**Kick-off: electromagnetic separator for ceramic slurries**

Makers of glazes, kaolin and feldspar lose ware to brown specks from fine iron. They need an electromagnetic separator that takes the iron out of pumped slurry, unattended, around the clock. We plan 60 machines a year. This is a mid-priced production machine: running cost counts as much as purchase price, and nothing is spent on show.

**Duty**
- Flow is 15 m³/h, with the process side rated for 10 bar. Mean speed over the full cross-section of the collecting zone stays below 100 mm/s.
- The field in the empty collecting zone is at least 0.35 T.
- The caught iron is flushed out automatically every 10 to 30 minutes. Slurry left inside goes back to the feed tank first.
- Metal that touches slurry must not rust.
- The collecting parts come out by hoist for cleaning, without opening the magnet.

**Site connections**
- Feed, product and tank-return lines: DN50 PN16 flanges.
- Flush water: 6 bar, from a grip coupling for 60.3 mm pipe.
- Iron waste: by gravity into a launder whose rim is 250 mm above the floor.
- Cooling water: hard works water, up to 25 °C, 3 bar.
- Air: 5 bar.
- Power: the customer's cabinet gives regulated direct current up to 160 V and 110 A, and runs the sequence. The machine draws no more than 14 kW in all.
- Floor anchors: M16.

**Limits**
- Floor space is 1.7 × 1.6 m, pipes and hoses included.
- Height is at most 1.9 m, so that the machine passes a doorway on its trolley.
- Dry mass is at most 2,400 kg, for the customers' cranes.
- One metre from the magnet the stray field stays below 0.5 mT, for people with implants.

Processes and suppliers are open.

The designer's answer:

## What the slurry and the field ask for

At 15 m³/h and 100 mm/s the collecting zone needs 41,700 mm², a circle of 230 mm. I take seamless tube 270 × 6, with a bore of 258. The matrix inside is 256.5 across, which gives 81 mm/s.

The matrix is a stack of expanded stainless mesh, whose sharp strands concentrate the field. It stands 276 mm high between two drilled magnetic poles. With perfect iron, 0.35 T over that gap takes 0.35 × 0.276 / µ₀ = 77 kA-turns. Real iron and leakage take a share, so I design for 106 kA-turns.

The other load cases are 10 bar in the vessel, about 12 kW of heat, and 2,100 kg on the stand and the lifting eyes.

## Getting 106 kA-turns from 110 A

| Choice | Taken | Rejected | Why it loses |
|---|---|---|---|
| Flux return | closed iron drum | bare coil | Same winding gives µ₀ × 1.81 A/mm² × 139 mm × 0.68 = 0.215 T; reaching 0.35 T takes 2.7 times the power, about 31 kW |
| Cooling | winding in pumped oil | still air on the drum | 1.65 m² × 10 W/m²K × 60 K = 1 kW |
| | | hollow water-cooled conductor | 970 turns or more, about 1.8 km of narrow bore, would scale up with hard water |
| Slurry vessel | separate canister in a dry bore | bore tube as vessel | Saves 17 mm of radius, about 6 % of the copper, but one failed seal puts oil in the slurry |
| Valves | wafer butterfly, 43 long | flanged ball, about 150 long | Waste pipe sinks 107 mm, to 183 above the floor, or the whole machine rises |

The winding is seven double discs of 2 × 80 turns of glass-covered copper strip, 2.24 × 16. That is 1,120 turns at 95 A, or 2.7 A/mm². The mean turn is 1.82 m and the hot resistance 1.27 Ω, so it takes 121 V and 95² × 1.27 = 11.5 kW. Ducts of 8 mm let oil reach both faces of every double disc. Twelve M12 tie rods clamp the stack between laminate plates.

A 30 L/min pump sends the oil through a shell-and-tube cooler; it warms by about 13 K in the drum (11.5 kW / 0.87 kW/K). Water runs in the cooler's straight tubes, then through a loop under the winding. A thermal trip and a level switch are wired in series. The switch is capacitive, because the coil's field would work a reed contact.

## An iron drum that also holds oil

The shell is 920 across and 20 thick. Its section is 56,500 mm² against the bore's 52,300 mm². It also carries the flux that rises through the winding, so it isn't oversized. Both yokes are 40 thick, and the poles reach through them to the matrix.

The shell stands on the bottom yoke and the rim lies on the shell, so no girth has to fit. The lid is bolted metal to metal on the rim. Its seals are 18 and 12 mm thick and are squeezed by 3 mm, which takes up 2 mm of plate and weld error.

## Five valves, two directions

Slurry rises through the matrix. For cleaning, the feed shuts and the return valve opens, while the product valve stays open to let in air: the canister drains to the tank with the field still on. Then the coil is cut, and water washes the iron down and out. Without the return line, about 16 L would go to waste each time, 2.3 m³ a day at ten-minute intervals.

The lower pipework hangs under the canister and ends in the waste pipe, whose underside is 290 mm above the floor. That stack is why the deck is 800 high.

## Holding 10 bar, and the weight

- Canister wall: 1 MPa × 129 / 6 = 22 MPa. Its mouth is thinner, but sits inside the flange.
- Cover, 25 thick: 57 kN / 4π × 1.23 × 6 / 25² = 54 MPa as a plain disc. The hold-down ring adds up to 5 MPa. At the riser's hole this could double, to about 118 MPa against 210 MPa proof for 304. Pressure vessels ask a factor of about 1.5, which a cover of 20 would miss: 118 × (25 / 20)² = 184 MPa, a factor of 1.1. Fatigue isn't in these sums: flushing every ten minutes cycles the pressure 52,600 times a year, so the welds at riser and floor must be worked out for that before release.
- Twelve M16 studs: 5.5 kN each with the hold-down ring, 35 MPa. The preload that squeezes the gasket comes on top, and is still to be worked out.
- Two bearers of 100 × 100 × 5 tube: the whole mass at mid-span gives 10.3 kN × 920 / 4 / 55,000 mm³ = 43 MPa.

## Materials and processes for 60 a year

No dies or moulds pay at this number.

| Pieces | Material | Process | What it asks of the shape |
|---|---|---|---|
| Legs, rails, post | S235 tube | saw, MIG weld, paint | square cuts |
| Deck, feet, yokes, rim, lid | S235 plate | thermal cutting, then drill and tap | threads are drilled, not cut |
| Shell, lid band | S235 plate and strip | roll, weld the seam | plain cylinders |
| Canister | 304 seamless tube | saw, turn, TIG weld, passivate | no seam in the bore |
| Process pipes | 304 | saw, TIG weld to bought elbows and tees | one pipe size |
| Poles | 430 | turn, drill | 19 holes of 22 |
| Matrix grids | 430 sheet | laser | 3 mm webs, edges left sharp |
| Clamp plates, spacers | phenolic laminate | rout | one thickness each |
| Gaskets | NBR for oil, EPDM for slurry | cut from sheet; the lid's is bought strip | webs wider than the thickness |
| Winding | copper strip | wind in place, varnish, bake | plain round discs |

I buy valves with actuators, relief valve, cooler, pump, gauge, breather, expanded metal, pipe flanges, terminal box, electrical gear, fasteners and the spreader frame for craning.

## Building it from the floor up

1. Weld and paint the stand. Weld the drum, with the water loop in before the bottom yoke; bolt it to the deck.
2. Wind, clamp and bake the coil, tighten it again and crane it in.
3. Bolt on the lid. Draw the coil's tails through the hand hole and connect the terminals.
4. Lower in the canister, then the matrix with its poles on one rod; close the cover.
5. Fit manifolds, valves and port pipes, then cooler, pump and hoses.
6. Fit and wire the terminal box, fill with oil, and test pressure, field and sequence.

## Check against the brief

| Target | Verdict |
|---|---|
| 15 m³/h below 100 mm/s | Met: 81 mm/s over the full section |
| 0.35 T | To be tested; estimate 0.4 T |
| 10 bar | To be tested; the static hand sums hold, fatigue and stud preload are open, and the cover may see about 118 of its 210 MPa at the riser's hole |
| Flush every 10 to 30 min, slurry recovered | Flushing is met by the valve layout. Recovery is open: it needs a tank level below the return pipe, about 540 mm up, and a product line that lets in air, which the buyer must be asked; about 0.25 L stays below the return tee, besides what clings |
| No rust in the slurry | Met: 304, 430 and rubber |
| Matrix out, magnet closed | Met: remove spool and cover, then hoist by two M12 eyes |
| Site connections | Met: three DN50 PN16 flanges, 60.3 mm flush end, M16 anchor holes; valve torque at 5 bar air is to be tested |
| Waste above 250 mm | Met: 290 mm |
| 160 V, 110 A | Met: 95 A, 121 V; about 135 V at the thermal trip |
| 14 kW | Not shown yet: about 13.5 kW just below the thermal trip (95² × 1.42 Ω = 12.8 kW, and 0.7 kW for the pump); about 12.8 kW with the winding at 110 °C. At 97 A the worst would be 14.1 kW, so the cabinet is set to 95 A at commissioning, which costs 2 % of the field. The winding's resistance just below the trip is still to be measured; above 1.47 Ω the current must come down |
| Cooling water at 25 °C | To be tested; the cooler is rated 12.6 kW against about 12 kW from winding and pump, which leaves 5 % for lime. Its output at the flow that 3 bar gives must be calculated first, and a larger one taken if it falls short |
| 1.7 × 1.6 m | Met: 1.5 m over the feet, under 1.4 m from blue hose to rear feet |
| 1.9 m high | Met: 1,725 mm, to the top of the relief valve |
| 2,400 kg | Met: about 2,100 kg |
| 0.5 mT at 1 m | To be tested; estimate 0.4 mT |
| Mid-range price | Not costed, and neither is running, at about 12.2 kW or up to 107 MWh a year; both need pricing |

Trade-offs I accept:
- Between the strands the slurry runs at about 100 mm/s, and in the grids' openings at about 165.
- One weld at each end of the water loop parts water from oil, so the loop is pressure tested before the winding goes in. A later leak could go unnoticed, which stays open: a water-in-oil sensor must be added, and isn't in the model yet.
- The iron valve must stay open on standby, so that no liquid is shut in and warmed. One wrong step in the sequence could otherwise burst something, so a stainless relief valve set at 10 bar stands on the upper manifold's flush pipe, where every flush rinses the slurry from its inlet. Its outlet takes a 19 mm hose, which is led down to the launder on site and tied to the stand.
- The eyes stand close to the upper valves, so craning needs a spreader frame. We supply it with each machine, marked for 2,500 kg, with four upright wire slings 500 long at the eyes' centres of 683. Two M20 eyes could carry 1,050 kg each, where 1,200 kg is allowed upright but only 860 kg at 45°.
- The waste pipe ends 9 mm inside the frame, so a short hose must reach the launder.
- Lifting the matrix clear of the studs brings its top to about 2.1 m, with the hook above that.

The model that follows leaves out the spreader frame and the relief valve's hose, which travel loose with the machine.

design.py (build123d, millimetres) builds the pieces and their assembly, and ends with product, the parts list, where each made piece names the folder of its shop programs. Its other words: bodies: what moves as one, the first standing still; joins: how the copies of a body hold; joints: a tree, each at 0 in the pose drawn; holds_by: the pair that keeps a setting, or hand, or load; stops: copies that meet at the end of a range; cables: drawn only; order: each copy with the way it comes from, and how far; show: about six seconds of the product at work; yearly: how many are made in a year; spec: the ratings, loads, sizes and flows of such a product. Part 1 of 3:

FILE: design.py
"""Oil-cooled electromagnetic slurry separator. The origin is on the floor, under the drum's axis."""
from math import cos, hypot, radians, sin

from build123d import *


# Stand
LENGTH, WIDTH, DECK_Z = 1400, 1120, 800
LEFT_X = -655
MID_X = LEFT_X + LENGTH / 2
TUBE, TUBE_WALL, TUBE_R = 100, 5, 8
DECK_T, FOOT, FOOT_T, ANCHOR_PITCH, ANCHOR_HOLE = 8, 200, 12, 150, 18
FRAME_Z = DECK_Z - DECK_T
LEG_H, SPAN_X, SPAN_Y = FRAME_Z - FOOT_T, LENGTH - 2 * TUBE, WIDTH - 2 * TUBE
LOW_RAIL, SIDE_RAIL_Z, END_RAIL_Z = (50, 100), 234, 115
BEARER_X = 240  # two more cross rails carry the drum
OPEN_HOLE, CONDUIT_HOLE = (-455, -263), (590, -245)
PUMP_HOLE, DRAIN_HOLE, DECK_HOLE_D, DECK_EARTH = (485, 170), (0, 350), 40, (485, 80)
HANGER, HANGER_X, HANGER_L, HANGER_HOLE_X = (90, 50, 6), -228, 430, 28  # a channel between the feed and iron pipes
RATING_PLATE, TAG, RIM_TAG, TAG_T, TAG_R = (128, 78), (54, 30), (78, 38), 1, 11
RATING_PLATE_AT, RAIL_TAG_AT = (LEFT_X, -470, 746), (LEFT_X, 0, 130)
DRUM_TAGS, RIM_TAGS = [(1115, 180), (1200, 270)], [(1350, 205), (1350, 270)]  # height and bearing

# Drum: shell, yokes and lid carry the return flux and hold the oil
DRUM_R, SHELL_T = 460, 20
BAND_R, BAND_T, BAND_H = 510, 5, 40  # a skirt round the lid covers its joint with the rim
LID_R, LID_T, RIM_R, RIM_T = BAND_R - BAND_T - 0.2, 20, BAND_R - BAND_T - 3, 15
LID_BOLT_R, LID_BOLT_L, LID_HOLE, EYE_HOLE, EYE_SHANK, LONG_EYE_SHANK = 483, 50, 13.5, 22, 30, 60
LID_Z = 1350  # the lid is bolted hard on the rim
LID_TOP = LID_Z + LID_T
GASKET_T, SEAL_GAP = 3, 2.5  # free and squeezed, on small flat faces
BORE_SEAL_T, TANK_SQUEEZE = 12, 3  # the tank's two seals take up 2 mm of plate and weld tolerance
TANK_D, YOKE_T, RIM_LAP = 2 * (DRUM_R - SHELL_T), 40, 8  # the shell stands on the yoke and the rim lies on the shell, so neither has to fit its girth
LID_SEAL_D, LID_SEAL_W = 2 * (DRUM_R - RIM_LAP) - 1, 12
TANK_Z = DECK_Z + YOKE_T
SHELL_H = LID_Z - RIM_T - TANK_Z
BORE_TUBE_R, BORE_TUBE_T, BORE_TUBE_H = 152, 8, LID_Z - BORE_SEAL_T + TANK_SQUEEZE - TANK_Z
CANISTER_HOLE, TOP_YOKE_D, TOP_YOKE_HOLE, SEAT_HOLE = 280, 860, 320, 296
EAR_R, EAR_D, EAR_T = 500, 85, 25
EAR_SPACER = (46, 22, 15)
EAR_SEAT_Z = FRAME_Z - EAR_SPACER[2]
DIAGONALS = range(45, 360, 90)
EYES, LONG_EYES = (46, 226), (136, 316)
LID_BOLTS = [a + 36 * k for a in LONG_EYES for k in range(1, 5)]  # with the two long eye bolts, ten at even steps
G34, G34_PITCH, G34_DRILL, G34_CORE, OIL_BORE = 26.44, 1.814, 24.5, 24.6, 19  # ISO 228 G3/4; thread sealant seals and locks each one
SOCKET_D, SOCKET_L, SOCKET_THREAD = 40, 40, 18
PORT_HOLE, SOCKET_NECK, SOCKET_NECK_L, SOCKET_BORE, SOCKET_CORE_L = 25, 24.6, SHELL_T + 2, 18, 28
LOW_PORT_Z, OIL_OUT_Z = 872, 1255  # the oil stands at 1265 cold and 1275 hot
PORT_BEARINGS = [(OIL_OUT_Z, 270), (LOW_PORT_Z, 75), (LOW_PORT_Z, 270), (LOW_PORT_Z, 90)]  # oil out and in, water in and out
LOOP_D, LOOP_WALL, LOOP_R, LOOP_BEND, LOOP_RUN = 22, 2, 250, 60, 45
LOOP_END = DRUM_R - SOCKET_NECK_L  # the loop springs to suit the shell
BAFFLE, BAFFLE_Y, BAFFLE_Z = (204, 85, 3), -428, 1190
GAUGE_Z, GAUGE_PITCH, GAUGE_T, PAD = 1232, 127, 20, (44, 186, 12)
HOUSING_AT, HOUSING_ANGLE = 355, 315
HOUSING_D, HOUSING_WALL, HOUSING_H, HOUSING_COVER_T = 170, 10, 60, 4
HOUSING_SCREW_R, GLAND_Z = (HOUSING_D - HOUSING_WALL) / 2, 30
HAND_HOLE, TERMINAL_PLATE_D, TERMINAL_PLATE_T, TERMINAL_R, TERMINAL_SCREW_R = 110, 146, 12, 36, 64
TERMINAL_Z = LID_TOP + SEAL_GAP + TERMINAL_PLATE_T
TRIP_STEM, PROBE_STEM, BLIND_M6 = 170, 150, (12, 15)
EARTH_BOSS, EARTH_ANGLE, EARTH_Z = (25, 15), 33, 870
BREATHER_AT, BREATHER_ANGLE, BREATHER_STEM = 255, 345, 108
POST, POST_WALL, POST_R, POST_H, POST_CAP = 50, 6, 8, 126, (55, 40, 6)
BRACKET_T, POST_SCREWS = 6, (55, 100)

# Winding: 7 double discs of 2 x 80 turns, 1.27 ohm at 90 C; a regulated 95 A at 121 V gives 106 kA-turns, 11.5 kW and 0.40 T
STRIP, DISC_TURNS, COIL_IN, COILS = (2.65, 16.4), 80, 184, 7  # copper strip 2.24 x 16, over its glass cover
COIL_OUT, COIL_H = COIL_IN + DISC_TURNS * STRIP[0], 2 * STRIP[1]
COLUMNS, TIE_RADII = range(45, 405, 60), (174, 408)  # a column of spacers stands between each inner and outer tie rod
DUCT, DUCT_SPACER_W, SLEEVE_D, TIE_HOLE, TIE_L, TIE_IN = 8, 36, 18, 13, 400, 28
COIL_PITCH = COIL_H + DUCT  # each disc has one face on an oil duct
STACK_H = COILS * COIL_PITCH + DUCT
SLEEVE_L = round(STACK_H) - 6
CLAMP_T, CLAMP_EDGE, CLAMP_HOLE, WINDOW_D, WINDOW_R = 25, 24, 2 * BORE_TUBE_R + 8, 140, 275
COIL_FOOT, COIL_FOOT_H, COIL_FOOT_TAP, COIL_PAD = 22, 50, (32, 38), (45, 25, 85)
STACK_Z = TANK_Z + COIL_FOOT_H + CLAMP_T
CLAMP_TOP = STACK_Z + STACK_H + CLAMP_T

# Canister, for 10 bar; the studs are grade 8.8, set with thread locker
SEAT_R, SEAT_T, CANISTER_FLANGE_T, COVER_T, FLOOR_T, STUD_R, STUDS, STUD_L = 195, 25, 15, 25, 20, 175, 12, 90
COVER_Z = LID_TOP + SEAT_T + CANISTER_FLANGE_T + SEAL_GAP
CANISTER_D, CANISTER_WALL, SET_BACK, FLOOR_BEVEL = 270, 6, 5, 4
CANISTER_SEAT = (CANISTER_D - 2, CANISTER_FLANGE_T - SET_BACK)  # turned for the flange
POLE_D, POLE_H, PLENUM_D, PLENUM_H, POLE_HOLE = 252, 190, 224, 30, 22
CORD, GROOVE_D, GROOVE_W, GROOVE_Z, LEAD_IN = 10, 242, 12, 8, (3, 10)  # an O-ring keeps slurry from the gap round each pole
POLE_CIRCLES = [(0, 1), (48, 6), (92, 12)]  # radius and number of holes
MATRIX_D, HUB_D, ROD_HOLE = CANISTER_D - 2 * CANISTER_WALL - 1.5, 36, 21
PACKS, PACK_H, GRID_T, DIAMOND, STRAND = 6, 42.5, 3, (34, 17), 3  # 132 discs of expanded metal, a fifth steel, between seven grids
ROD_L, LIFT_R, LIFT_TAP = 650, 62, (26, 32)
POLE_RING_T, POLE_RING_GAP = 15, 12  # free and squeezed; a disc more or less sets the gap within 1
MATRIX_H = PACKS * (GRID_T + PACK_H) + GRID_T
FLOOR_Z = COVER_Z - POLE_RING_GAP - 2 * POLE_H - MATRIX_H
MATRIX_Z = FLOOR_Z + POLE_H
CANISTER_H = COVER_Z - SEAL_GAP - SET_BACK - FLOOR_Z

# Pipework: DN50 pipe, EN 1092-1 type 01 PN16 flanges, EN 558 series 20 wafer valves
PIPE_D, PIPE_WALL, PIPE_SEAT = 60.3, 3, 60.6
PIPE_BORE = PIPE_D - 2 * PIPE_WALL
FLANGE_D, FLANGE_T, FLANGE_PCD, FLANGE_HOLE, RAISED_D, RAISED_H = 165, 20, 125, 18, 102, 3
FLANGE_ADDS = 6  # the pipe ends so far behind the face, and is welded there and at the flange's back
FLANGE_SOCKET = FLANGE_T - FLANGE_ADDS
TEE, ELBOW, VALVE_T, DISC_R, FLANGE_BOLT, VALVE_BOLT, VALVE_STUD = 64, 51, 43, 26, 65, 110, 130
TOP_Z = 1590
RISER = TOP_Z - ELBOW - COVER_Z - SET_BACK
STUB, SHORT_PIPE, FLUSH_PIPE, RETURN_PIPE, FEED_PIPE, IRON_PIPE = 40, 90, 165, 180, 495, 595
RELIEF_AT, RELIEF_SEAT = 80, 55  # the relief valve's place along the flush pipe, and its height over the pipe's axis
NIPPLE = HANGER[0] + PIPE_D - 2 * TEE
SPIGOT_L, SPIGOT_D, SPIGOT_BORE, SPIGOT_NECK, SPIGOT_TAPER = 240, 75, 55, 55, 30
STEM_D, ACTUATOR_Z, ACTUATOR, SWITCH_BOX_H = 14, 126, (80, 136, 108), 56
SWITCH_BOX_Z = ACTUATOR_Z + ACTUATOR[2]
DOME_Z, SOLENOID_Z = SWITCH_BOX_Z + SWITCH_BOX_H, ACTUATOR_Z + 40
INDICATOR_Z = DOME_Z + 1
SLIM_BOX, SLIM_BOX_Z, SLIM_BOX_DROP = (34, 98, 42), SWITCH_BOX_Z + 76, 8
CAM_Z, STEM_FOOT, STEM_PLAY = SWITCH_BOX_Z - 16, -45, 0.05

# Oil circuit
COOLER_X, COOLER_D, COOLER_FRONT, COOLER_BACK = 625, 120, -535, 200
SADDLE, SADDLE_WALL, SADDLE_L, SADDLE_HOLE_Y, SADDLE_YS = 80, 8, 160, 45, (-360, 10)
COOLER_Z = DECK_Z + SADDLE + COOLER_D / 2
COOLER_PORT_Y, COOLER_PORT_H, BONNET_PORT_Z = -427, 120, 40
U_BOLT_D, U_BOLT_LEG, U_BOLT_THREAD = 8, 85, 30
U_BOLT_R = (COOLER_D + U_BOLT_D) / 2
PIPE_CLAMP_R, PIPE_CLAMP_LEG = (PIPE_D + U_BOLT_D) / 2, 52
PUMP, PUMP_AXIS, PUMP_HEAD, PUMP_BASE, PUMP_BASE_Y = Vector(540, 500, DECK_Z), 71, 60, (190, 120, 8), -160
COCK_L, COCK_BALL, COCK_CAM = 70, 15, 21
SCREW_IN, FITTING_THREAD, NIPPLE_GAP, OIL_ELBOW, SIGHT_L, TAIL_HEX, TAIL_L, HOSE_D = 13, 16, 24, 33, 90, 16, 52, 28

# Terminal box
BOX, BOX_X, BOX_Y, BOX_Z = (150, 400, 300), 585, -205, 537
BOX_WALL, BOX_COVER_T, PANEL_X, GEAR_FOOT = 8, 16, 12, 5
# On the box's mounting plate: the place along it, width, length, height and poles
GEAR = {"Fuse": (-80, 34, 120, 80, 1), "Diode": (-150, 34, 70, 36, 1), "Terminal block": (20, 80, 60, 48, 4), "Pump breaker": (105, 45, 90, 75, 3)}
CONDUIT_D, LEAD_D, EARTH_D = 25, 9, 7.5  # silicone leads 25 mm2 for 180 C; earths 16 mm2
SUPPLY_D = 32  # the conduit from the cabinet
STRAP, STRAP_L, STRAP_END = (35, 8), 257, 56
STRAP_SCREWS = (STRAP_END, STRAP_L - STRAP_END)
STRAP_X, STRAP_Z = 672, FRAME_Z - TUBE - STRAP_L

# ISO 4017 and 4032: across flats, head height, nut height
HEX = {6: (10, 4, 5.2), 8: (13, 5.3, 6.8), 12: (18, 7.5, 10.8), 16: (24, 10, 14.8), 20: (30, 12.5, 18)}
WASHER_T, M12_WASHER_T, M8_WASHER_T = 3, 2.5, 1.6  # ISO 7089; the first is for M16 and M20
LOCK_WASHER = (15, 8.4, 0.8)  # DIN 6798 A, M8, under each earth screw

UP, DOWN, LEFT, RIGHT = Vector(0, 0, 1), Vector(0, 0, -1), Vector(-1, 0, 0), Vector(1, 0, 0)
FRONT, BACK = Vector(0, -1, 0), Vector(0, 1, 0)
ON_BASE = (Align.CENTER, Align.CENTER, Align.MIN)
HANGING = (Align.CENTER, Align.CENTER, Align.MAX)


def polar(r, angle, z=0):
    return Vector(r * cos(radians(angle)), r * sin(radians(angle)), z)


def facing(point, way, side=None):
    """The place at point whose z runs along way, and whose x runs along side."""
    return Location(Plane(point, x_dir=side, z_dir=way))


HOUSING = Location(polar(HOUSING_AT, HOUSING_ANGLE), (0, 0, HOUSING_ANGLE))
PROBE, MINUS, TRIP, PLUS = [(HOUSING * Pos(polar(TERMINAL_R, a))).position for a in range(0, 360, 90)]
EARTH = polar(LID_BOLT_R, EARTH_ANGLE)
SOCKETS = [facing(polar(DRUM_R, a, z), polar(1, a), UP) for z, a in PORT_BEARINGS]
BREATHER = polar(BREATHER_AT, BREATHER_ANGLE)


# ---- Shapes that several pieces share

def box_tube(w, h, length, wall=TUBE_WALL, r=TUBE_R):
    with BuildPart() as part:
        with BuildSketch():
            RectangleRounded(w, h, r)
            RectangleRounded(w - 2 * wall, h - 2 * wall, r - wall, mode=Mode.SUBTRACT)
        extrude(amount=length)
    return part.part


def ring(outside, inside, height, holes=()):
    """A ring on z = 0; holes lists (diameter, points)."""
    with BuildPart() as part:
        with BuildSketch():
            Circle(outside / 2)
            if inside:
                Circle(inside / 2, mode=Mode.SUBTRACT)
            for d, points in holes:
                with Locations(*points):
                    Circle(d / 2, mode=Mode.SUBTRACT)
        extrude(amount=height)
    return part.part


def plate(w, h, t, r, holes=()):
    with BuildPart() as part:
        with BuildSketch():
            RectangleRounded(w, h, r)
            for d, points in holes:
                with Locations(*points):
                    Circle(d / 2, mode=Mode.SUBTRACT)
        extrude(amount=t)
    return part.part


def angle_bar(w, h, wall, length):
    with BuildPart() as part:
        with BuildSketch():
            Polygon((0, 0), (w, 0), (w, wall), (wall, wall), (wall, h), (0, h), align=None)
        extrude(amount=length)
    return part.part


def turned(*outline):
    """An outline of (radius, z) points, revolved about z."""
    with BuildPart() as part:
        with BuildSketch(Plane.XZ):
            Polygon(*outline, align=None)
        revolve(axis=Axis.Z)
    return part.part


def hexagon(flats, z, height):
    """A hexagon with chamfered corners."""
    face, corner, c = 0.48 * flats, 0.6 * flats, 0.07 * flats
    with BuildPart() as part:
        with BuildSketch(Plane.XY.offset(z)):
            RegularPolygon(flats / 2, 6, major_radius=False)
        extrude(amount=height)
        add(turned((0, z), (face, z), (corner, z + c), (corner, z + height - c), (face, z + height), (0, z + height)), mode=Mode.INTERSECT)
    return part.part


def curved_tag(r, width, height):
    with BuildPart() as part:
        add(ring(2 * (r + TAG_T), 2 * r, height).moved(Pos(0, 0, -height / 2)))
        with BuildSketch(Plane.YZ):
            RectangleRounded(width, height, TAG_R)
        extrude(amount=2 * r, mode=Mode.INTERSECT)
    return part.part


def grid(dx, dy):
    return [(x * dx / 2, y * dy / 2) for x in (-1, 1) for y in (-1, 1)]


def circle(r, angles):
    return [polar(r, a) for a in angles]


STUD_POINTS = circle(STUD_R, range(0, 360, 360 // STUDS))
FLANGE_POINTS = circle(FLANGE_PCD / 2, DIAGONALS)
HOUSING_SCREWS = circle(HOUSING_SCREW_R, DIAGONALS)
LID_BOLT_POINTS, EYE_POINTS, LONG_EYE_POINTS = [circle(LID_BOLT_R, angles) for angles in (LID_BOLTS, EYES, LONG_EYES)]
POLE_POINTS = [polar(r, 360 * k / n) for r, n in POLE_CIRCLES for k in range(n)]
LIFT_POINTS = circle(LIFT_R, (30, 210))
LID_HOLES = [(LID_HOLE, LID_BOLT_POINTS), (EYE_HOLE, LONG_EYE_POINTS)]
RIM_HOLES = [*LID_HOLES, (EYE_HOLE, EYE_POINTS)]
LID_THREADS = [(20, EYE_POINTS), (G34, [BREATHER]), (8, [EARTH])]
TERMINAL_POINTS, TERMINAL_SCREWS = circle(TERMINAL_R, range(0, 360, 90)), circle(TERMINAL_SCREW_R, DIAGONALS)
HAND_HOLE_SCREWS = [(HOUSING * Pos(p)).position for p in TERMINAL_SCREWS]
TIE_POINTS = [polar(r, a) for r in TIE_RADII for a in COLUMNS]
PUMP_HOLES = [Vector(x, y + PUMP_BASE_Y) for x, y in grid(PUMP_BASE[0] - 30, PUMP_BASE[1] - 30)]
PUMP_SCREWS = [Vector(PUMP.X, PUMP.Y) + p for p in PUMP_HOLES]


# ---- Stand

def make_leg():
    return box_tube(TUBE, TUBE, LEG_H)


def make_long_rail():
    return box_tube(TUBE, TUBE, SPAN_X)


def make_cross_rail():
    return box_tube(TUBE, TUBE, SPAN_Y)


def make_side_rail():
    return box_tube(*LOW_RAIL, SPAN_X)


def make_end_rail():
    return box_tube(*LOW_RAIL, SPAN_Y)


def make_foot():
    return plate(FOOT, FOOT, FOOT_T, 6, [(ANCHOR_HOLE, grid(ANCHOR_PITCH, ANCHOR_PITCH))])


def make_deck():
    with BuildPart() as part:
        with BuildSketch():
            with Locations((MID_X, 0)):
                RectangleRounded(LENGTH, WIDTH, TUBE_R)
            Circle(BORE_TUBE_R, mode=Mode.SUBTRACT)
            with Locations(OPEN_HOLE, CONDUIT_HOLE, PUMP_HOLE, DRAIN_HOLE):
                Circle(DECK_HOLE_D / 2, mode=Mode.SUBTRACT)
            with Locations(*circle(EAR_R, DIAGONALS)):
                Circle(11, mode=Mode.SUBTRACT)
            with Locations(*PUMP_SCREWS):
                Circle(4, mode=Mode.SUBTRACT)  # M8
        extrude(amount=DECK_T)
    return part.part


def make_saddle():
    with BuildPart() as part:
        add(angle_bar(SADDLE, SADDLE, SADDLE_WALL, SADDLE_L))
        with Locations(*[facing((SADDLE_HOLE_Y, 0, SADDLE_L / 2 + side * U_BOLT_R), FRONT) for side in (-1, 1)]):
            Hole(4.5, SADDLE_WALL)
    return part.part


def make_strap():
    with BuildPart() as part:
        Box(*STRAP, STRAP_L, align=ON_BASE)
        with Locations(*[facing((0, 0, z), FRONT) for z in STRAP_SCREWS]):
            Hole(4.5)
    return part.part


def hanger_holes():
    """Each pipe lies against one leg of the channel; the holes are drilled to suit the fitted pipes"""
    return [facing((way.X * HANGER[0] / 2, HANGER_HOLE_X, FRAME_Z - TUBE - at.Z + side * PIPE_CLAMP_R), way)
            for at, way in ((FEED_TEE, RIGHT), (IRON_ELBOW, LEFT)) for side in (-1, 1)]


def make_pipe_hanger():
    """z = 0 is welded under the rail"""
    width, leg, wall = HANGER
    with BuildPart() as part:
        with BuildSketch():
            Rectangle(width, leg, align=(Align.CENTER, Align.MIN))
            with Locations((0, wall)):
                Rectangle(width - 2 * wall, leg, align=(Align.CENTER, Align.MIN), mode=Mode.SUBTRACT)
        extrude(amount=HANGER_L)
        with Locations(*hanger_holes()):
            Hole(4.5, wall)
    return part.part


def make_rating_plate():
    return plate(*RATING_PLATE, TAG_T, 3)


def make_rail_tag():
    return plate(*TAG, TAG_T, TAG_R)


# ---- Drum

def make_shell():
    with BuildPart() as part:
        add(ring(2 * DRUM_R, TANK_D, SHELL_H))
        with Locations(*[Pos(0, 0, -TANK_Z) * place for place in SOCKETS]):
            Hole(PORT_HOLE / 2, 2 * SHELL_T)
        with Locations(*[facing((-DRUM_R, 0, GAUGE_Z - TANK_Z + side * GAUGE_PITCH / 2), LEFT) for side in (-1, 1)]):
            Hole(4, 2 * SHELL_T)  # to the gauge
    return part.part


def make_bottom_yoke():
    """A fillet inside seals it to the shell; the weld outside is ground flush"""
    with BuildPart() as part:
        add(ring(2 * DRUM_R, CANISTER_HOLE, YOKE_T, [(G34_DRILL, [DRAIN_HOLE])]))
        with Locations(facing(DRAIN_HOLE, DOWN)):
            Hole(G34 / 2, SOCKET_THREAD)  # the drain
    return part.part


def make_water_loop():
    """The water from the cooler runs on through this tube under the winding, and leaves at the back"""
    x = LOOP_BEND + LOOP_RUN
    with BuildPart() as part:
        with BuildLine():
            for side in (-1, 1):
                FilletPolyline((0, side * LOOP_END), (0, side * LOOP_R), (x, side * LOOP_R), radius=LOOP_BEND)
            CenterArc((x, 0), LOOP_R, -90, 180)
        with BuildSketch(Plane.XZ.offset(LOOP_END)):
            Circle(LOOP_D / 2)
            Circle(LOOP_D / 2 - LOOP_WALL, mode=Mode.SUBTRACT)
        sweep()
    return part.part

def make_bore_tube():
    return ring(2 * BORE_TUBE_R, 2 * (BORE_TUBE_R - BORE_TUBE_T), BORE_TUBE_H)


def make_rim():
    return ring(2 * RIM_R, 2 * (DRUM_R - RIM_LAP), RIM_T, RIM_HOLES)


def make_ear():
    with BuildPart() as part:
        with BuildSketch():
            SlotCenterPoint((-EAR_D / 2, 0), (0, 0), EAR_D)
            with Locations((-EAR_R, 0)):
                Circle(DRUM_R, mode=Mode.SUBTRACT)
        extrude(amount=EAR_T)
        Hole(10)  # M20
    return part.part


def make_ear_spacer():
    """Under the deck it gives the bolt a length to stretch, so that it stays tight"""
    return ring(*EAR_SPACER)

def make_socket():
    """Its neck lines the hole in the shell, so that the cooling water touches only stainless steel."""
    r, neck, bore, thread, floor = SOCKET_D / 2, SOCKET_NECK / 2, SOCKET_BORE / 2, SOCKET_L - SOCKET_THREAD, SOCKET_L - SOCKET_CORE_L
    return turned((bore, -SOCKET_NECK_L), (neck, -SOCKET_NECK_L), (neck, 0), (r, 0), (r, SOCKET_L - 1), (r - 1, SOCKET_L), (G34 / 2, SOCKET_L), (G34 / 2, thread),
                  (G34_CORE / 2, thread), (G34_CORE / 2, floor), (bore, floor))


def make_baffle():
    """With its cap it hoods the outlet, so that the pump draws from 75 below the surface and sucks no air"""
    with BuildPart() as part:
        Box(*BAFFLE, align=(Align.CENTER, Align.MIN, Align.MIN))
    return part.part


def make_baffle_cap():
    with BuildPart() as part:
        with BuildSketch():
            Circle(TANK_D / 2)
            with Locations((0, BAFFLE_Y + BAFFLE[2])):
                Rectangle(BAFFLE[0], SHELL_T, align=(Align.CENTER, Align.MAX), mode=Mode.INTERSECT)
        extrude(amount=BAFFLE[2])
    return part.part


def make_earth_boss():
    return ring(EARTH_BOSS[0], 8, EARTH_BOSS[1])  # M8


def make_gauge_pad():
    return plate(*PAD, 10, [(10, [(0, -GAUGE_PITCH / 2), (0, GAUGE_PITCH / 2)])])  # M10


def make_drum_tag():
    return curved_tag(DRUM_R, *TAG)


def make_rim_tag():
    return curved_tag(BAND_R, *RIM_TAG)


def make_lid_gasket():
    """Extruded strip, joined endless. It lies on the shell's end, in the rebate inside the rim"""
    return ring(LID_SEAL_D, LID_SEAL_D - 2 * LID_SEAL_W, RIM_T + TANK_SQUEEZE)


def make_bore_gasket():
    """It is glued under the lid, in the yoke's hole; the bore tube may meet it 4 off centre"""
    return ring(TOP_YOKE_HOLE - 2, CANISTER_HOLE, BORE_SEAL_T)


def lid_blank():
    return ring(2 * LID_R, CANISTER_HOLE, LID_T, [(HAND_HOLE, [HOUSING.position])])


def make_lid():
    with BuildPart() as part:
        add(lid_blank())
        for d, points in LID_HOLES + LID_THREADS:
            with Locations(*points):
                Hole(d / 2)
        with Locations(*[p + UP * LID_T for p in HAND_HOLE_SCREWS]):
            Hole(3, BLIND_M6[0])
            Hole(2.5, BLIND_M6[1])
    return part.part


def make_lid_band():
    """Flat strip, rolled, drawn tight round the lid and welded; its seam and the weld on top are ground flush."""
    return ring(2 * BAND_R, 2 * (BAND_R - BAND_T), BAND_H)


def make_terminal_plate():
    """It shuts the hand hole, and lifts out with bushings, trip and level switch"""
    return ring(TERMINAL_PLATE_D, 0, TERMINAL_PLATE_T, [(G34, TERMINAL_POINTS), (6.6, TERMINAL_SCREWS)])


def make_terminal_gasket():
    return ring(TERMINAL_PLATE_D, HAND_HOLE, GASKET_T, [(6.6, TERMINAL_SCREWS)])


def make_top_yoke():
    with BuildPart() as part:
        add(ring(TOP_YOKE_D, TOP_YOKE_HOLE, YOKE_T, [(60, [BREATHER])]))
        with BuildSketch():
            with Locations(HOUSING * Pos(40, 0)):
                RectangleRounded(230, 130, 30)  # room for the bushings, trip and leads
        extrude(amount=YOKE_T, mode=Mode.SUBTRACT)
    return part.part


def make_seat_ring():
    return ring(2 * SEAT_R + 10, SEAT_HOLE, SEAT_T, [(16, STUD_POINTS)])  # M16


def make_terminal_housing():
    with BuildPart() as part:
        add(ring(HOUSING_D, HOUSING_D - 2 * HOUSING_WALL, HOUSING_H))
        with Locations(*[p + UP * HOUSING_H for p in HOUSING_SCREWS]):
            Hole(2.5, 12)  # M5
            Hole(2.1, 15)
        with Locations(facing((HOUSING_D / 2, 0, GLAND_Z), RIGHT)):
            Hole(12.5, 2 * HOUSING_WALL)  # M25 x 1.5; sealant closes the gland's seat on the round wall
    return part.part


def make_housing_gasket():
    return ring(HOUSING_D + 4, HOUSING_D - 2 * HOUSING_WALL - 4, GASKET_T, [(5.5, HOUSING_SCREWS)])


def make_housing_cover():
    return ring(HOUSING_D + 4, 0, HOUSING_COVER_T, [(5.5, HOUSING_SCREWS)])


def make_post():
    with BuildPart() as part:
        add(box_tube(POST, POST, POST_H, POST_WALL, POST_R))
        with Locations(*[facing((0, POST / 2, z), BACK) for z in POST_SCREWS]):
            Hole(4, POST_WALL)  # M8
    return part.part


def make_post_bracket():
    """It ties the product valve's lower studs to the post. Slots set the height, and washers shim it where the pipes stand off"""
    studs, slots = FLANGE_POINTS[2:], [(0, LID_TOP + z - TOP_Z) for z in POST_SCREWS]
    with BuildPart() as part:
        with BuildSketch():
            with Locations((0, studs[0].Y - 2)):
                RectangleRounded(124, 40, 12)
            with Locations((0, slots[0][1] - 22)):
                RectangleRounded(POST, 140, 8, align=(Align.CENTER, Align.MIN))
            Circle(40, mode=Mode.SUBTRACT)
            with Locations(*studs):
                Circle(FLANGE_HOLE / 2, mode=Mode.SUBTRACT)
            with Locations(*slots):
                SlotCenterToCenter(8, 9, rotation=90, mode=Mode.SUBTRACT)
        extrude(amount=BRACKET_T)
    return part.part


def make_post_cap():
    return angle_bar(*POST_CAP, POST)


# ---- Winding

def make_coil_disc():
    """The strip is wound under tension on a collapsible mandrel that backs the inner tie sleeves, as in a transformer: it spirals in,
    crosses over at the bore and spirals out, turn on turn. Its turns are drawn as one ring"""
    return ring(2 * COIL_OUT, 2 * COIL_IN, COIL_H)


def make_clamp_plate():
    """Twelve tie rods draw two of these together on discs and spacers, with 3 kN each."""
    with BuildPart() as part:
        with BuildSketch() as outline:
            RegularPolygon(TIE_RADII[1] + CLAMP_EDGE / cos(radians(30)), len(COLUMNS), rotation=COLUMNS[0])
            fillet(outline.vertices(), CLAMP_EDGE)
            for d, points in (CLAMP_HOLE, [(0, 0)]), (TIE_HOLE, TIE_POINTS), (WINDOW_D, circle(WINDOW_R, [a + 30 for a in COLUMNS])):
                with Locations(*points):
                    Circle(d / 2, mode=Mode.SUBTRACT)
        extrude(amount=CLAMP_T)
    return part.part


def make_duct_spacer():
    """It holds two double discs apart for the oil."""
    with BuildPart() as part:
        with BuildSketch():
            SlotCenterPoint((sum(TIE_RADII) / 2, 0), (TIE_RADII[1], 0), DUCT_SPACER_W)
            with Locations(*[(r, 0) for r in TIE_RADII]):
                Circle(SLEEVE_D / 2 + 0.5, mode=Mode.SUBTRACT)
        extrude(amount=DUCT)
    return part.part


def make_tie_sleeve():
    """It insulates a tie rod and centres the discs."""
    return ring(SLEEVE_D, TIE_HOLE, SLEEVE_L)


def make_coil_foot():
    with BuildPart() as part:
        with BuildSketch():
            RegularPolygon(COIL_FOOT / 2, 6, major_radius=False)
        extrude(amount=COIL_FOOT_H)
        with Locations(UP * COIL_FOOT_H):
            Hole(6, COIL_FOOT_TAP[0])  # M12, with thread locker
            Hole(5.1, COIL_FOOT_TAP[1])
    return part.part


def make_coil_pad():
    """It stands over a tie nut; through three of them the top yoke holds the winding down."""
    return ring(*COIL_PAD)


# ---- Canister and matrix

def make_canister():
    """Seamless tube. Its foot is bevelled for a butt weld on the floor; its mouth has a lead-in for the poles' O-rings."""
    r, bore, seat, shoulder = CANISTER_D / 2, CANISTER_D / 2 - CANISTER_WALL, CANISTER_SEAT[0] / 2, CANISTER_H - CANISTER_SEAT[1]
    return turned((bore, 0), (r - FLOOR_BEVEL, 0), (r, FLOOR_BEVEL), (r, shoulder), (seat, shoulder), (seat, CANISTER_H),
                  (bore + LEAD_IN[0], CANISTER_H), (bore, CANISTER_H - LEAD_IN[1]))


def make_canister_flange():
    return ring(2 * SEAT_R, CANISTER_SEAT[0] + 0.6, CANISTER_FLANGE_T, [(FLANGE_HOLE, STUD_POINTS)])


def make_canister_floor():
    return ring(CANISTER_D, PIPE_SEAT, FLOOR_T)


def make_cover_gasket():
    return ring(2 * SEAT_R, CANISTER_D, GASKET_T, [(FLANGE_HOLE, STUD_POINTS)])


def make_cover():
    return ring(2 * SEAT_R, PIPE_SEAT, COVER_T, [(FLANGE_HOLE, STUD_POINTS)])


def make_pole():
    r, floor = POLE_D / 2, POLE_H - PLENUM_H
    with BuildPart() as part:
        add(turned((0, 0), (r - 2, 0), (r, 2), (r, POLE_H - 2), (r - 2, POLE_H), (PLENUM_D / 2, POLE_H), (PLENUM_D / 2, floor), (0, floor)))
        add(ring(POLE_D + 2, GROOVE_D, GROOVE_W).moved(Pos(0, 0, GROOVE_Z)), mode=Mode.SUBTRACT)
        with Locations(*POLE_POINTS):
            Hole(POLE_HOLE / 2)
        with Locations(*[p + UP * floor for p in LIFT_POINTS]):
            Hole(6, LIFT_TAP[0])  # M12, for the DIN 580 eyes that lift the matrix out; plugged in use
            Hole(5.1, LIFT_TAP[1])
    return part.part


def make_pole_seal():
    """It is stretched into its groove, and the canister squeezes it from 10 to 8."""
    with BuildPart() as part:
        Torus((GROOVE_D - 2 + CORD) / 2, CORD / 2)
    return part.part


def make_pole_ring():
    """It sits in the lead-in."""
    return ring(CANISTER_D - 2 * CANISTER_WALL + 2, PLENUM_D + 2, POLE_RING_T)


def lattice(w, h, strand, height):
    """A disc of the matrix, with diamond openings at pitches of w and h."""
    opening = 1 - strand * hypot(w, h) / (w * h)
    corners = [(opening * x / 2, opening * y / 2) for x, y in ((w, 0), (0, h), (-w, 0), (0, -h))]
    nx, ny = int(MATRIX_D / w), int(MATRIX_D / h)
    centres = [(i * w / 2, j * h / 2) for i in range(-nx, nx + 1) for j in range(-ny, ny + 1) if (i + j) % 2 == 0]
    inside = [(x, y) for x, y in centres if all(HUB_D / 2 < hypot(x + u, y + v) < MATRIX_D / 2 - strand for u, v in corners)]
    with BuildPart() as part:
        with BuildSketch():
            Circle(MATRIX_D / 2)
            Circle(ROD_HOLE / 2, mode=Mode.SUBTRACT)
            with Locations(*inside):
                Polygon(*corners, align=None, mode=Mode.SUBTRACT)
        extrude(amount=height)
    return part.part


def make_matrix_grid():
    """It bears a pack of mesh against the flow and the field."""
    return lattice(*DIAMOND, STRAND, GRID_T)


def make_mesh_pack():
    """The discs lie tight on each other, each turned 90 degrees on; their sharp strands catch the iron.
    They are drawn as one block with the grid's openings"""
    return lattice(*DIAMOND, STRAND, PACK_H)


# ---- Pipework

def pipe(length):
    return ring(PIPE_D, PIPE_BORE, length)


def make_riser():
    return pipe(RISER)


def make_pipe_nipple():
    return pipe(NIPPLE)


def make_flange_stub():
    return pipe(STUB)


def make_short_pipe():
    return pipe(SHORT_PIPE)


def make_flush_pipe():
    """The relief valve's socket is welded over its hole"""
    with BuildPart() as part:
        add(pipe(FLUSH_PIPE))
        with Locations(facing((PIPE_D / 2, 0, RELIEF_AT), RIGHT)):
            Hole(G34_CORE / 2, PIPE_D / 2)
    return part.part


def make_relief_socket():
    """z = 0 is the flush pipe's axis; the foot is cut to fit the pipe"""
    with BuildPart() as part:
        add(ring(SOCKET_D, G34_CORE, RELIEF_SEAT))
        Cylinder(PIPE_D / 2, 2 * SOCKET_D, rotation=(0, 90, 0), mode=Mode.SUBTRACT)
        with Locations(UP * RELIEF_SEAT):
            Hole(G34 / 2, SOCKET_THREAD)
    return part.part


def make_relief_valve():
    """It is drawn shut. Its outlet is a hose tail; the hose to the launder is laid on site"""
    outlet, tip = facing(UP * 34, FRONT), 66
    with BuildPart() as part:
        add(hexagon(32, 0, 12))
        add(turned((0, -SCREW_IN), (G34 / 2, -SCREW_IN), (G34 / 2, 0), (15, 0), (15, 12), (19, 12), (19, 54), (14, 58), (14, 80), (0, 80)))
        with Locations(outlet):
            Cylinder(14, 26, align=ON_BASE)
            Cylinder(OIL_BORE / 2, tip, align=ON_BASE)
        with Locations(*[outlet * Pos(0, 0, tip - 9 * k) for k in (1, 2, 3)]):
            Cone(OIL_BORE / 2 + 0.6, OIL_BORE / 2 - 0.1, 8, align=ON_BASE)  # barbs
        with Locations(outlet * Pos(0, 0, tip)):
            Hole(7.5, 60)
        with Locations(facing(DOWN * SCREW_IN, DOWN)):
            Hole(7.5, 30)
    return part.part


def make_return_pipe():
    return pipe(RETURN_PIPE)


def make_feed_pipe():
    return pipe(FEED_PIPE)


def make_iron_pipe():
    return pipe(IRON_PIPE)


def make_flange():
    """The sealing face is z = 0. The standard's bore is 61.5; it is drawn close on the pipe, since the welds fill the gap"""
    r = FLANGE_D / 2
    with BuildPart() as part:
        add(turned((PIPE_SEAT / 2, 0), (RAISED_D / 2, 0), (RAISED_D / 2 + RAISED_H, RAISED_H), (r - 1, RAISED_H), (r, RAISED_H + 1), (r, FLANGE_T - 1),
                   (r - 1, FLANGE_T), (PIPE_SEAT / 2, FLANGE_T)))
        with Locations(*FLANGE_POINTS):
            Hole(FLANGE_HOLE / 2)
    return part.part


def make_flange_gasket():
    return ring(FLANGE_D - 2, PIPE_SEAT, GASKET_T, [(FLANGE_HOLE - 1, FLANGE_POINTS)])


def make_spigot():
    """The plain end has the size of DN50 pipe, for the grip coupling of the flush line."""
    r, big = PIPE_D / 2, SPIGOT_D / 2
    return turned((SPIGOT_BORE / 2, 0), (r, 0), (r, FLANGE_SOCKET), (big, FLANGE_SOCKET), (big, SPIGOT_NECK), (r, SPIGOT_NECK + SPIGOT_TAPER),
                  (r, SPIGOT_L - 1), (r - 1, SPIGOT_L), (SPIGOT_BORE / 2, SPIGOT_L))


def make_tee():
    """The run is along z, the branch along x."""
    with BuildPart() as part:
        for d, mode in (PIPE_D, Mode.ADD), (PIPE_BORE, Mode.SUBTRACT):
            Cylinder(d / 2, 2 * TEE, rotation=(0, 0, 180), mode=mode)
            with BuildSketch(Plane.YZ):
                Circle(d / 2 - 0.05)
            extrude(amount=TEE, mode=mode)
    return part.part


def make_elbow():
    """The origin is the corner; the ends look along x and z."""
    with BuildPart() as part:
        with BuildSketch(Plane.XY.offset(ELBOW)):
            Circle(PIPE_D / 2)
            Circle(PIPE_BORE / 2, mode=Mode.SUBTRACT)
        revolve(axis=Axis((ELBOW, 0, ELBOW), FRONT), revolution_arc=90)
    return part.part


# ---- Bought valve unit: the pipe runs along x, the stem along z

def make_valve_body():
    """The rubber liner, which seals on the disc and on both flanges, is drawn as part of the body"""
    with BuildPart() as part:
        with BuildSketch(Plane.YZ):
            Circle(RAISED_D / 2 + 1)
        extrude(amount=VALVE_T / 2, both=True)
        with BuildSketch(Plane.YZ):
            with PolarLocations(FLANGE_PCD / 2 - 8, 4, 45):
                SlotCenterToCenter(16, 32)
            with Locations(*FLANGE_POINTS):
                Circle(FLANGE_HOLE / 2, mode=Mode.SUBTRACT)
        extrude(amount=12, both=True)
        with Locations((0, 0, -68)):
            Cylinder(18, ACTUATOR_Z + 68, align=ON_BASE)
        with Locations((0, 0, ACTUATOR_Z)):
            Cylinder(32.5, 12, align=HANGING)  # ISO 5211 F05
        Cylinder(DISC_R + STEM_PLAY, VALVE_T, rotation=(0, 90, 0), mode=Mode.SUBTRACT)
        with Locations((0, 0, STEM_FOOT)):
            Cylinder(STEM_D / 2 + STEM_PLAY, ACTUATOR_Z - STEM_FOOT, align=ON_BASE, mode=Mode.SUBTRACT)
    return part.part


def make_valve_disc():
    with BuildPart() as part:
        Sphere(DISC_R)
        Box(8, 2 * DISC_R, 2 * DISC_R, mode=Mode.INTERSECT)
        with Locations((0, 0, INDICATOR_Z)):
            Cylinder(STEM_D / 2, INDICATOR_Z - STEM_FOOT - STEM_PLAY, align=HANGING)
        with Locations((0, 0, CAM_Z)):
            Box(20, 8, 8, align=(Align.MIN, Align.CENTER, Align.MIN))  # stop cam
    return part.part


def actuator_section():
    w, _, h = ACTUATOR
    with BuildSketch() as section:
        Rectangle(w, h)
        chamfer(section.vertices(), 12)
    return section.sketch


def make_actuator():
    w, length, h = ACTUATOR
    with BuildPart() as part:
        with BuildSketch(Plane.XZ):
            with Locations((0, ACTUATOR_Z + h / 2)):
                add(actuator_section())
                with GridLocations(w, 24, 2, 4):
                    Circle(1.5, mode=Mode.SUBTRACT)
        extrude(amount=length / 2, both=True)
        with BuildSketch(Plane.YZ.offset(-w / 2)):
            with Locations((-12, CAM_Z - 14), (12, CAM_Z - 14)):
                RegularPolygon(6, 6)
        extrude(amount=-8)  # stop bolts
        with Locations((-4, -4, CAM_Z - 0.1)):
            Box(28, 28, 8.2, align=Align.MIN, mode=Mode.SUBTRACT)
        with Locations((0, 0, SWITCH_BOX_Z)):
            Hole(STEM_D / 2 + STEM_PLAY)
    return part.part


def make_actuator_cap():
    w, _, h = ACTUATOR
    with BuildPart() as part:
        with BuildSketch():
            add(actuator_section())
        extrude(amount=12)
        Cylinder(34, 26, align=ON_BASE)
        fillet(part.edges().group_by(Axis.Z)[-1], 8)
        with Locations(*[(x, y, 12) for x, y in grid(w - 26, h - 26)]):
            Hole(5, 4)
    return part.part


def make_solenoid_valve():
    with BuildPart() as part:
        with BuildSketch(Plane.XZ.offset(-40)):
            with Locations((-ACTUATOR[0] / 2 - 14, SOLENOID_Z)):
                RectangleRounded(28, 44, 3)
        extrude(amount=80)
        with BuildSketch(Plane.XZ.offset(40)):
            with Locations((-ACTUATOR[0] / 2 - 15, SOLENOID_Z)):
                RectangleRounded(24, 36, 5)
        extrude(amount=48)  # coil
        with Locations(facing((-ACTUATOR[0] / 2 - 27, -58, SOLENOID_Z), LEFT)):
            Cylinder(11, 26, align=ON_BASE)  # the coil's plug
        with Locations(*[facing((-ACTUATOR[0] / 2 - 28, y, SOLENOID_Z), LEFT) for y in (-20, 20)]):
            Hole(5, 8)  # air ports
    return part.part

def make_switch_box():
    with BuildPart() as part:
        with BuildSketch(Plane.XY.offset(SWITCH_BOX_Z)):
            Rectangle(50, 96)
        extrude(amount=12)
        with BuildSketch(Plane.XY.offset(SWITCH_BOX_Z + 12)):
            RectangleRounded(80, 120, 16)
        extrude(amount=SWITCH_BOX_H - 12)
        fillet(part.edges().group_by(Axis.Z)[-1], 6)
        with BuildSketch(Plane.XY.offset(SWITCH_BOX_Z + 34)):
            RectangleRounded(88, 128, 20)
        extrude(amount=6)
        with BuildSketch(Plane.XY.offset(DOME_Z)):
            with Locations((0, -42)):
                Ellipse(20, 10)
            with GridLocations(54, 94, 2, 2):
                Circle(3.5)
        extrude(amount=1.5)  # label pad and cover screws
        with Locations(*[facing((-40, y, SWITCH_BOX_Z + 23), LEFT) for y in (-18, 18)]):
            Cylinder(10, 12, align=ON_BASE)  # cable glands
        with Locations((0, 0, SWITCH_BOX_Z)):
            Hole(STEM_D / 2 + STEM_PLAY)
    return part.part


def make_slim_switch_box():
    """The product valve's limit switches sit in a slim case on a bracket, with the cable gland at its low end."""
    width, length, height = SLIM_BOX
    with BuildPart() as part:
        with BuildSketch(Plane.XY.offset(SWITCH_BOX_Z)):
            RectangleRounded(width, length - 20, 3)
        extrude(amount=SLIM_BOX_Z - SWITCH_BOX_Z)  # bracket
        with BuildSketch(Plane.XZ.offset(SLIM_BOX_DROP)):
            with Locations((0, SLIM_BOX_Z)):
                RectangleRounded(width + 2, height, 14)
        extrude(amount=length / 2, both=True)
        with BuildSketch(*[Plane.XZ.offset(SLIM_BOX_DROP + side * length / 2 - 4) for side in (-1, 1)]):
            with Locations((0, SLIM_BOX_Z)):
                RectangleRounded(width + 6, height + 4, 10)
        extrude(amount=8)  # end covers
        with Locations(facing((0, 16 - SLIM_BOX_DROP - length / 2, SLIM_BOX_Z + 8), LEFT)):
            add(turned((0, 0), (10, 0), (10, 38), (6, 44), (0, 44)))  # cable gland
        Cylinder(STEM_D / 2 + STEM_PLAY, INDICATOR_Z + 1, align=ON_BASE, mode=Mode.SUBTRACT)
    return part.part


def make_second_coil():
    """The product valve's solenoid valve has a coil at each end; this is the upper one, with its plug."""
    with BuildPart() as part:
        with BuildSketch(Plane.XZ.offset(-40)):
            with Locations((-ACTUATOR[0] / 2 - 15, SOLENOID_Z)):
                RectangleRounded(24, 36, 5)
        extrude(amount=-54)
        fillet(part.edges().group_by(Axis.Y)[-1], 3)
        with BuildSketch(Plane.YZ.offset(-ACTUATOR[0] / 2 - 27)):
            with Locations((62, SOLENOID_Z)):
                RectangleRounded(42, 28, 4)
        extrude(amount=-20)  # plug
        with Locations(facing((-ACTUATOR[0] / 2 - 47, 58, SOLENOID_Z), LEFT)):
            Cylinder(3, 1.5, align=ON_BASE)  # its screw
    return part.part


def make_indicator():
    with BuildPart() as part:
        with BuildSketch():
            SlotOverall(46, 20)
        extrude(amount=28, taper=5)
    return part.part


def make_indicator_dome():
    with BuildPart() as part:
        Cylinder(29, 36, align=ON_BASE)
        fillet(part.edges().group_by(Axis.Z)[-1], 8)
        Cylinder(25, 31, align=ON_BASE, mode=Mode.SUBTRACT)
    return part.part

# ---- Oil circuit

BONNET_Y, MOTOR_BOX = COOLER_FRONT + 55, Vector(0, -210, PUMP_AXIS + 85)
COOLER_PORTS = {
    "oil in": facing((0, COOLER_PORT_Y, COOLER_PORT_H), UP),
    "oil out": facing((0, COOLER_BACK - 75, COOLER_PORT_H), UP),
    "water in": facing((0, COOLER_FRONT, -BONNET_PORT_Z), FRONT),
    "water out": facing((0, COOLER_FRONT, BONNET_PORT_Z), FRONT),
}
PUMP_PORTS = {"in": facing((0, 0, PUMP_AXIS + PUMP_HEAD), UP), "out": facing((-PUMP_HEAD, 0, PUMP_AXIS), LEFT)}


def u_bolt(r, leg):
    with BuildPart() as part:
        with BuildLine(Plane.XZ):
            Line((r, -leg), (r, 0))
            CenterArc((0, 0), r, 0, 180)
            Line((-r, 0), (-r, -leg))
        with BuildSketch(Plane.XY.offset(-leg)):
            with Locations((r, 0)):
                Circle(U_BOLT_D / 2)
        sweep()
    return part.part


def make_u_bolt():
    return u_bolt(U_BOLT_R, U_BOLT_LEG)


def make_pipe_clamp():
    return u_bolt(PIPE_CLAMP_R, PIPE_CLAMP_LEG)


def passage(*points):
    """The room inside a bought unit, from port to port."""
    with BuildPart() as part:
        with BuildLine():
            FilletPolyline(*points, radius=OIL_BORE / 2 + 2)
        with BuildSketch(Plane(points[0], z_dir=Vector(points[1]) - points[0])):
            Circle(OIL_BORE / 2)
        sweep()
    return part.part


def make_cooler():
    r, end = COOLER_D / 2, COOLER_BACK
    oil_in, oil_out, water_in, water_out = [place.position for place in COOLER_PORTS.values()]
    with BuildPart() as part:
        add(turned((0, COOLER_FRONT), (58, COOLER_FRONT), (68, COOLER_FRONT + 10), (68, BONNET_Y - 25), (80, BONNET_Y - 25), (80, BONNET_Y),
                   (r, BONNET_Y), (r, end - 25), (80, end - 25), (80, end), (0, end)), rotation=(-90, 0, 0))
        with Locations(*[facing((p.X, BONNET_Y - 25, p.Y), FRONT) for p in circle(73, range(0, 360, 60))]):
            Cylinder(5.5, 6, align=ON_BASE)  # bonnet screws
        with Locations(COOLER_PORTS["oil in"], COOLER_PORTS["oil out"]):
            Cylinder(24, 70, align=HANGING)
        add(passage(oil_in, (0, oil_in.Y, 35), (0, oil_out.Y, 35), oil_out), mode=Mode.SUBTRACT)
        add(passage(water_in, (0, end - 30, water_in.Z), (0, end - 30, 0), (0, BONNET_Y, 0), (0, BONNET_Y, water_out.Z), water_out), mode=Mode.SUBTRACT)
        with Locations(*COOLER_PORTS.values()):
            Hole(G34 / 2, SOCKET_THREAD)
    return part.part


def make_oil_pump():
    """It stands behind the drum; the origin is on the deck, under its head."""
    with BuildPart() as part:
        with Locations((0, 0, PUMP_AXIS)):
            Box(2 * PUMP_HEAD, 60, 2 * PUMP_HEAD)
        fillet(part.edges().filter_by(Axis.Y), 25)
        with Locations(facing((0, 0, PUMP_AXIS), FRONT)):
            add(turned((0, 30), (45, 30), (45, 60), (66, 60), (66, 250), (55, 270), (0, 270)))  # bell and motor
        with Locations((0, PUMP_BASE_Y, 0)):
            add(plate(*PUMP_BASE, 10))
        with Locations(MOTOR_BOX):
            Box(70, 70, 60)
        with Locations(*PUMP_HOLES):
            Hole(4.5)
        add(passage(PUMP_PORTS["in"].position, (0, 0, PUMP_AXIS), PUMP_PORTS["out"].position), mode=Mode.SUBTRACT)
        with Locations(*PUMP_PORTS.values()):
            Hole(G34 / 2, SOCKET_THREAD)
    return part.part


def make_drain_cock():
    """The oil runs along z, the stem along y"""
    with BuildPart() as part:
        add(hexagon(32, -COCK_L / 2, COCK_L))
        Cylinder(21, 36)
        with Locations(facing((0, 0, 0), BACK, RIGHT)):
            Cylinder(14, COCK_CAM + 7, align=ON_BASE)
            Cylinder(4 + STEM_PLAY, COCK_CAM + 7, align=ON_BASE, mode=Mode.SUBTRACT)
            with Locations((-2, -2, COCK_CAM - 0.1)):
                Box(11, 11, 4.2, align=Align.MIN, mode=Mode.SUBTRACT)
        Sphere(COCK_BALL + STEM_PLAY, mode=Mode.SUBTRACT)
        Hole(OIL_BORE / 2)
        with Locations(facing(UP * COCK_L / 2, UP), facing(DOWN * COCK_L / 2, DOWN)):
            Hole(G34 / 2, FITTING_THREAD)
    return part.part


def make_drain_ball():
    """Ball, stem, stop cam and wing handle; the stem is along z"""
    with BuildPart() as part:
        Sphere(COCK_BALL)
        Cylinder(4, COCK_CAM + 12, align=ON_BASE)
        Cylinder(OIL_BORE / 2, 2 * COCK_BALL, rotation=(0, 90, 0), mode=Mode.SUBTRACT)
        with Locations((0, 0, COCK_CAM)):
            Box(8, 4, 4, align=(Align.MIN, Align.CENTER, Align.MIN))
        with BuildSketch(Plane.XY.offset(COCK_CAM + 9)):
            SlotOverall(60, 12)
        extrude(amount=16)
    return part.part


def make_hex_nipple():
    with BuildPart() as part:
        add(hexagon(30, NIPPLE_GAP / 2 - 6, 12))
        with Locations((0, 0, -SCREW_IN)):
            Cylinder(G34 / 2, NIPPLE_GAP + 2 * SCREW_IN, align=ON_BASE)
        Hole(OIL_BORE / 2)
    return part.part


def make_oil_elbow():
    """The origin is the corner; the ends look along x and z."""
    bend = OIL_ELBOW - FITTING_THREAD
    with BuildPart() as part:
        with BuildSketch(Plane.XY.offset(bend)):
            Circle(16.5)
            Circle(OIL_BORE / 2, mode=Mode.SUBTRACT)
        revolve(axis=Axis((bend, 0, bend), FRONT), revolution_arc=90)
        with Locations(facing(UP * bend, UP), facing(RIGHT * bend, RIGHT)):
            add(ring(37, G34, FITTING_THREAD))
    return part.part


def make_sight_glass():
    with BuildPart() as part:
        Cylinder(17, SIGHT_L)
        Cylinder(25, 64, rotation=(0, 90, 0))
        with Locations(facing(LEFT * 32, LEFT), facing(RIGHT * 32, RIGHT)):
            Hole(18, 4)  # windows
        Hole(OIL_BORE / 2)
        with Locations(facing(UP * SIGHT_L / 2, UP), facing(DOWN * SIGHT_L / 2, DOWN)):
            Hole(G34 / 2, FITTING_THREAD)
    return part.part


def make_hose_tail():
    with BuildPart() as part:
        add(hexagon(30, 4, TAIL_HEX - 4))
        Cylinder(15, 4, align=ON_BASE)  # the collar that it tightens on
        Cylinder(G34 / 2, SCREW_IN, align=HANGING)
        Cylinder(OIL_BORE / 2, TAIL_L, align=ON_BASE)
        with Locations(*[UP * (TAIL_L - 9 * k) for k in (1, 2, 3)]):
            Cone(OIL_BORE / 2 + 0.6, OIL_BORE / 2 - 0.1, 8, align=ON_BASE)  # barbs
        Hole(7.5)
    return part.part


def hose(k, leads, corners, radii):
    """The k-th hose. It runs straight off each tail toward a corner that lies its lead away, and bends round each corner."""
    (a, b), (c, d) = [[(tail * Pos(0, 0, z)).position for z in (TAIL_HEX + 2, lead)] for tail, lead in zip(TAILS[2 * k:], leads)]
    with BuildPart() as part:
        with BuildLine():
            FilletPolyline(a, b, *corners, d, c, radius=radii)
        with BuildSketch(Plane(a, z_dir=b - a)):
            Circle(HOSE_D / 2)
            Circle(OIL_BORE / 2, mode=Mode.SUBTRACT)
        sweep()
    return part.part


def make_blue_hose():
    return hose(0, (93, 99), [(29, -684, 854), (154, -740, 835), (368, -767, 853), (568, -717, 924)], (160, 135, 370, 620, 200, 85))


def make_braided_hose():
    return hose(1, (110, 90), [(310, -515, 1130)], (180, 480, 120))


def make_suction_hose():
    return hose(2, (125, 190), [], (320, 125))


def make_delivery_hose():
    return hose(3, (165, 75), [], (500, 200))


def make_hose_clip():
    with BuildPart() as part:
        Cylinder(HOSE_D / 2 + 0.8, 9)
        with Locations((HOSE_D / 2 + 3, 0)):
            Cylinder(4, 20, rotation=(90, 0, 0))
        Hole(HOSE_D / 2 - 0.4)  # drawn tight
    return part.part


def make_level_gauge():
    with BuildPart() as part:
        with BuildSketch():
            RectangleRounded(36, GAUGE_PITCH + 46, 14)
        extrude(amount=GAUGE_T)
        fillet(part.edges().group_by(Axis.Z)[-1], 3)
        with Locations((0, 0, GAUGE_T)):
            Box(18, GAUGE_PITCH - 30, 8, align=HANGING, mode=Mode.SUBTRACT)
        with GridLocations(0, GAUGE_PITCH, 1, 2):
            Hole(5.25)
    return part.part


def make_gauge_glass():
    with BuildPart() as part:
        Box(18, GAUGE_PITCH - 30, 6, align=ON_BASE)
    return part.part
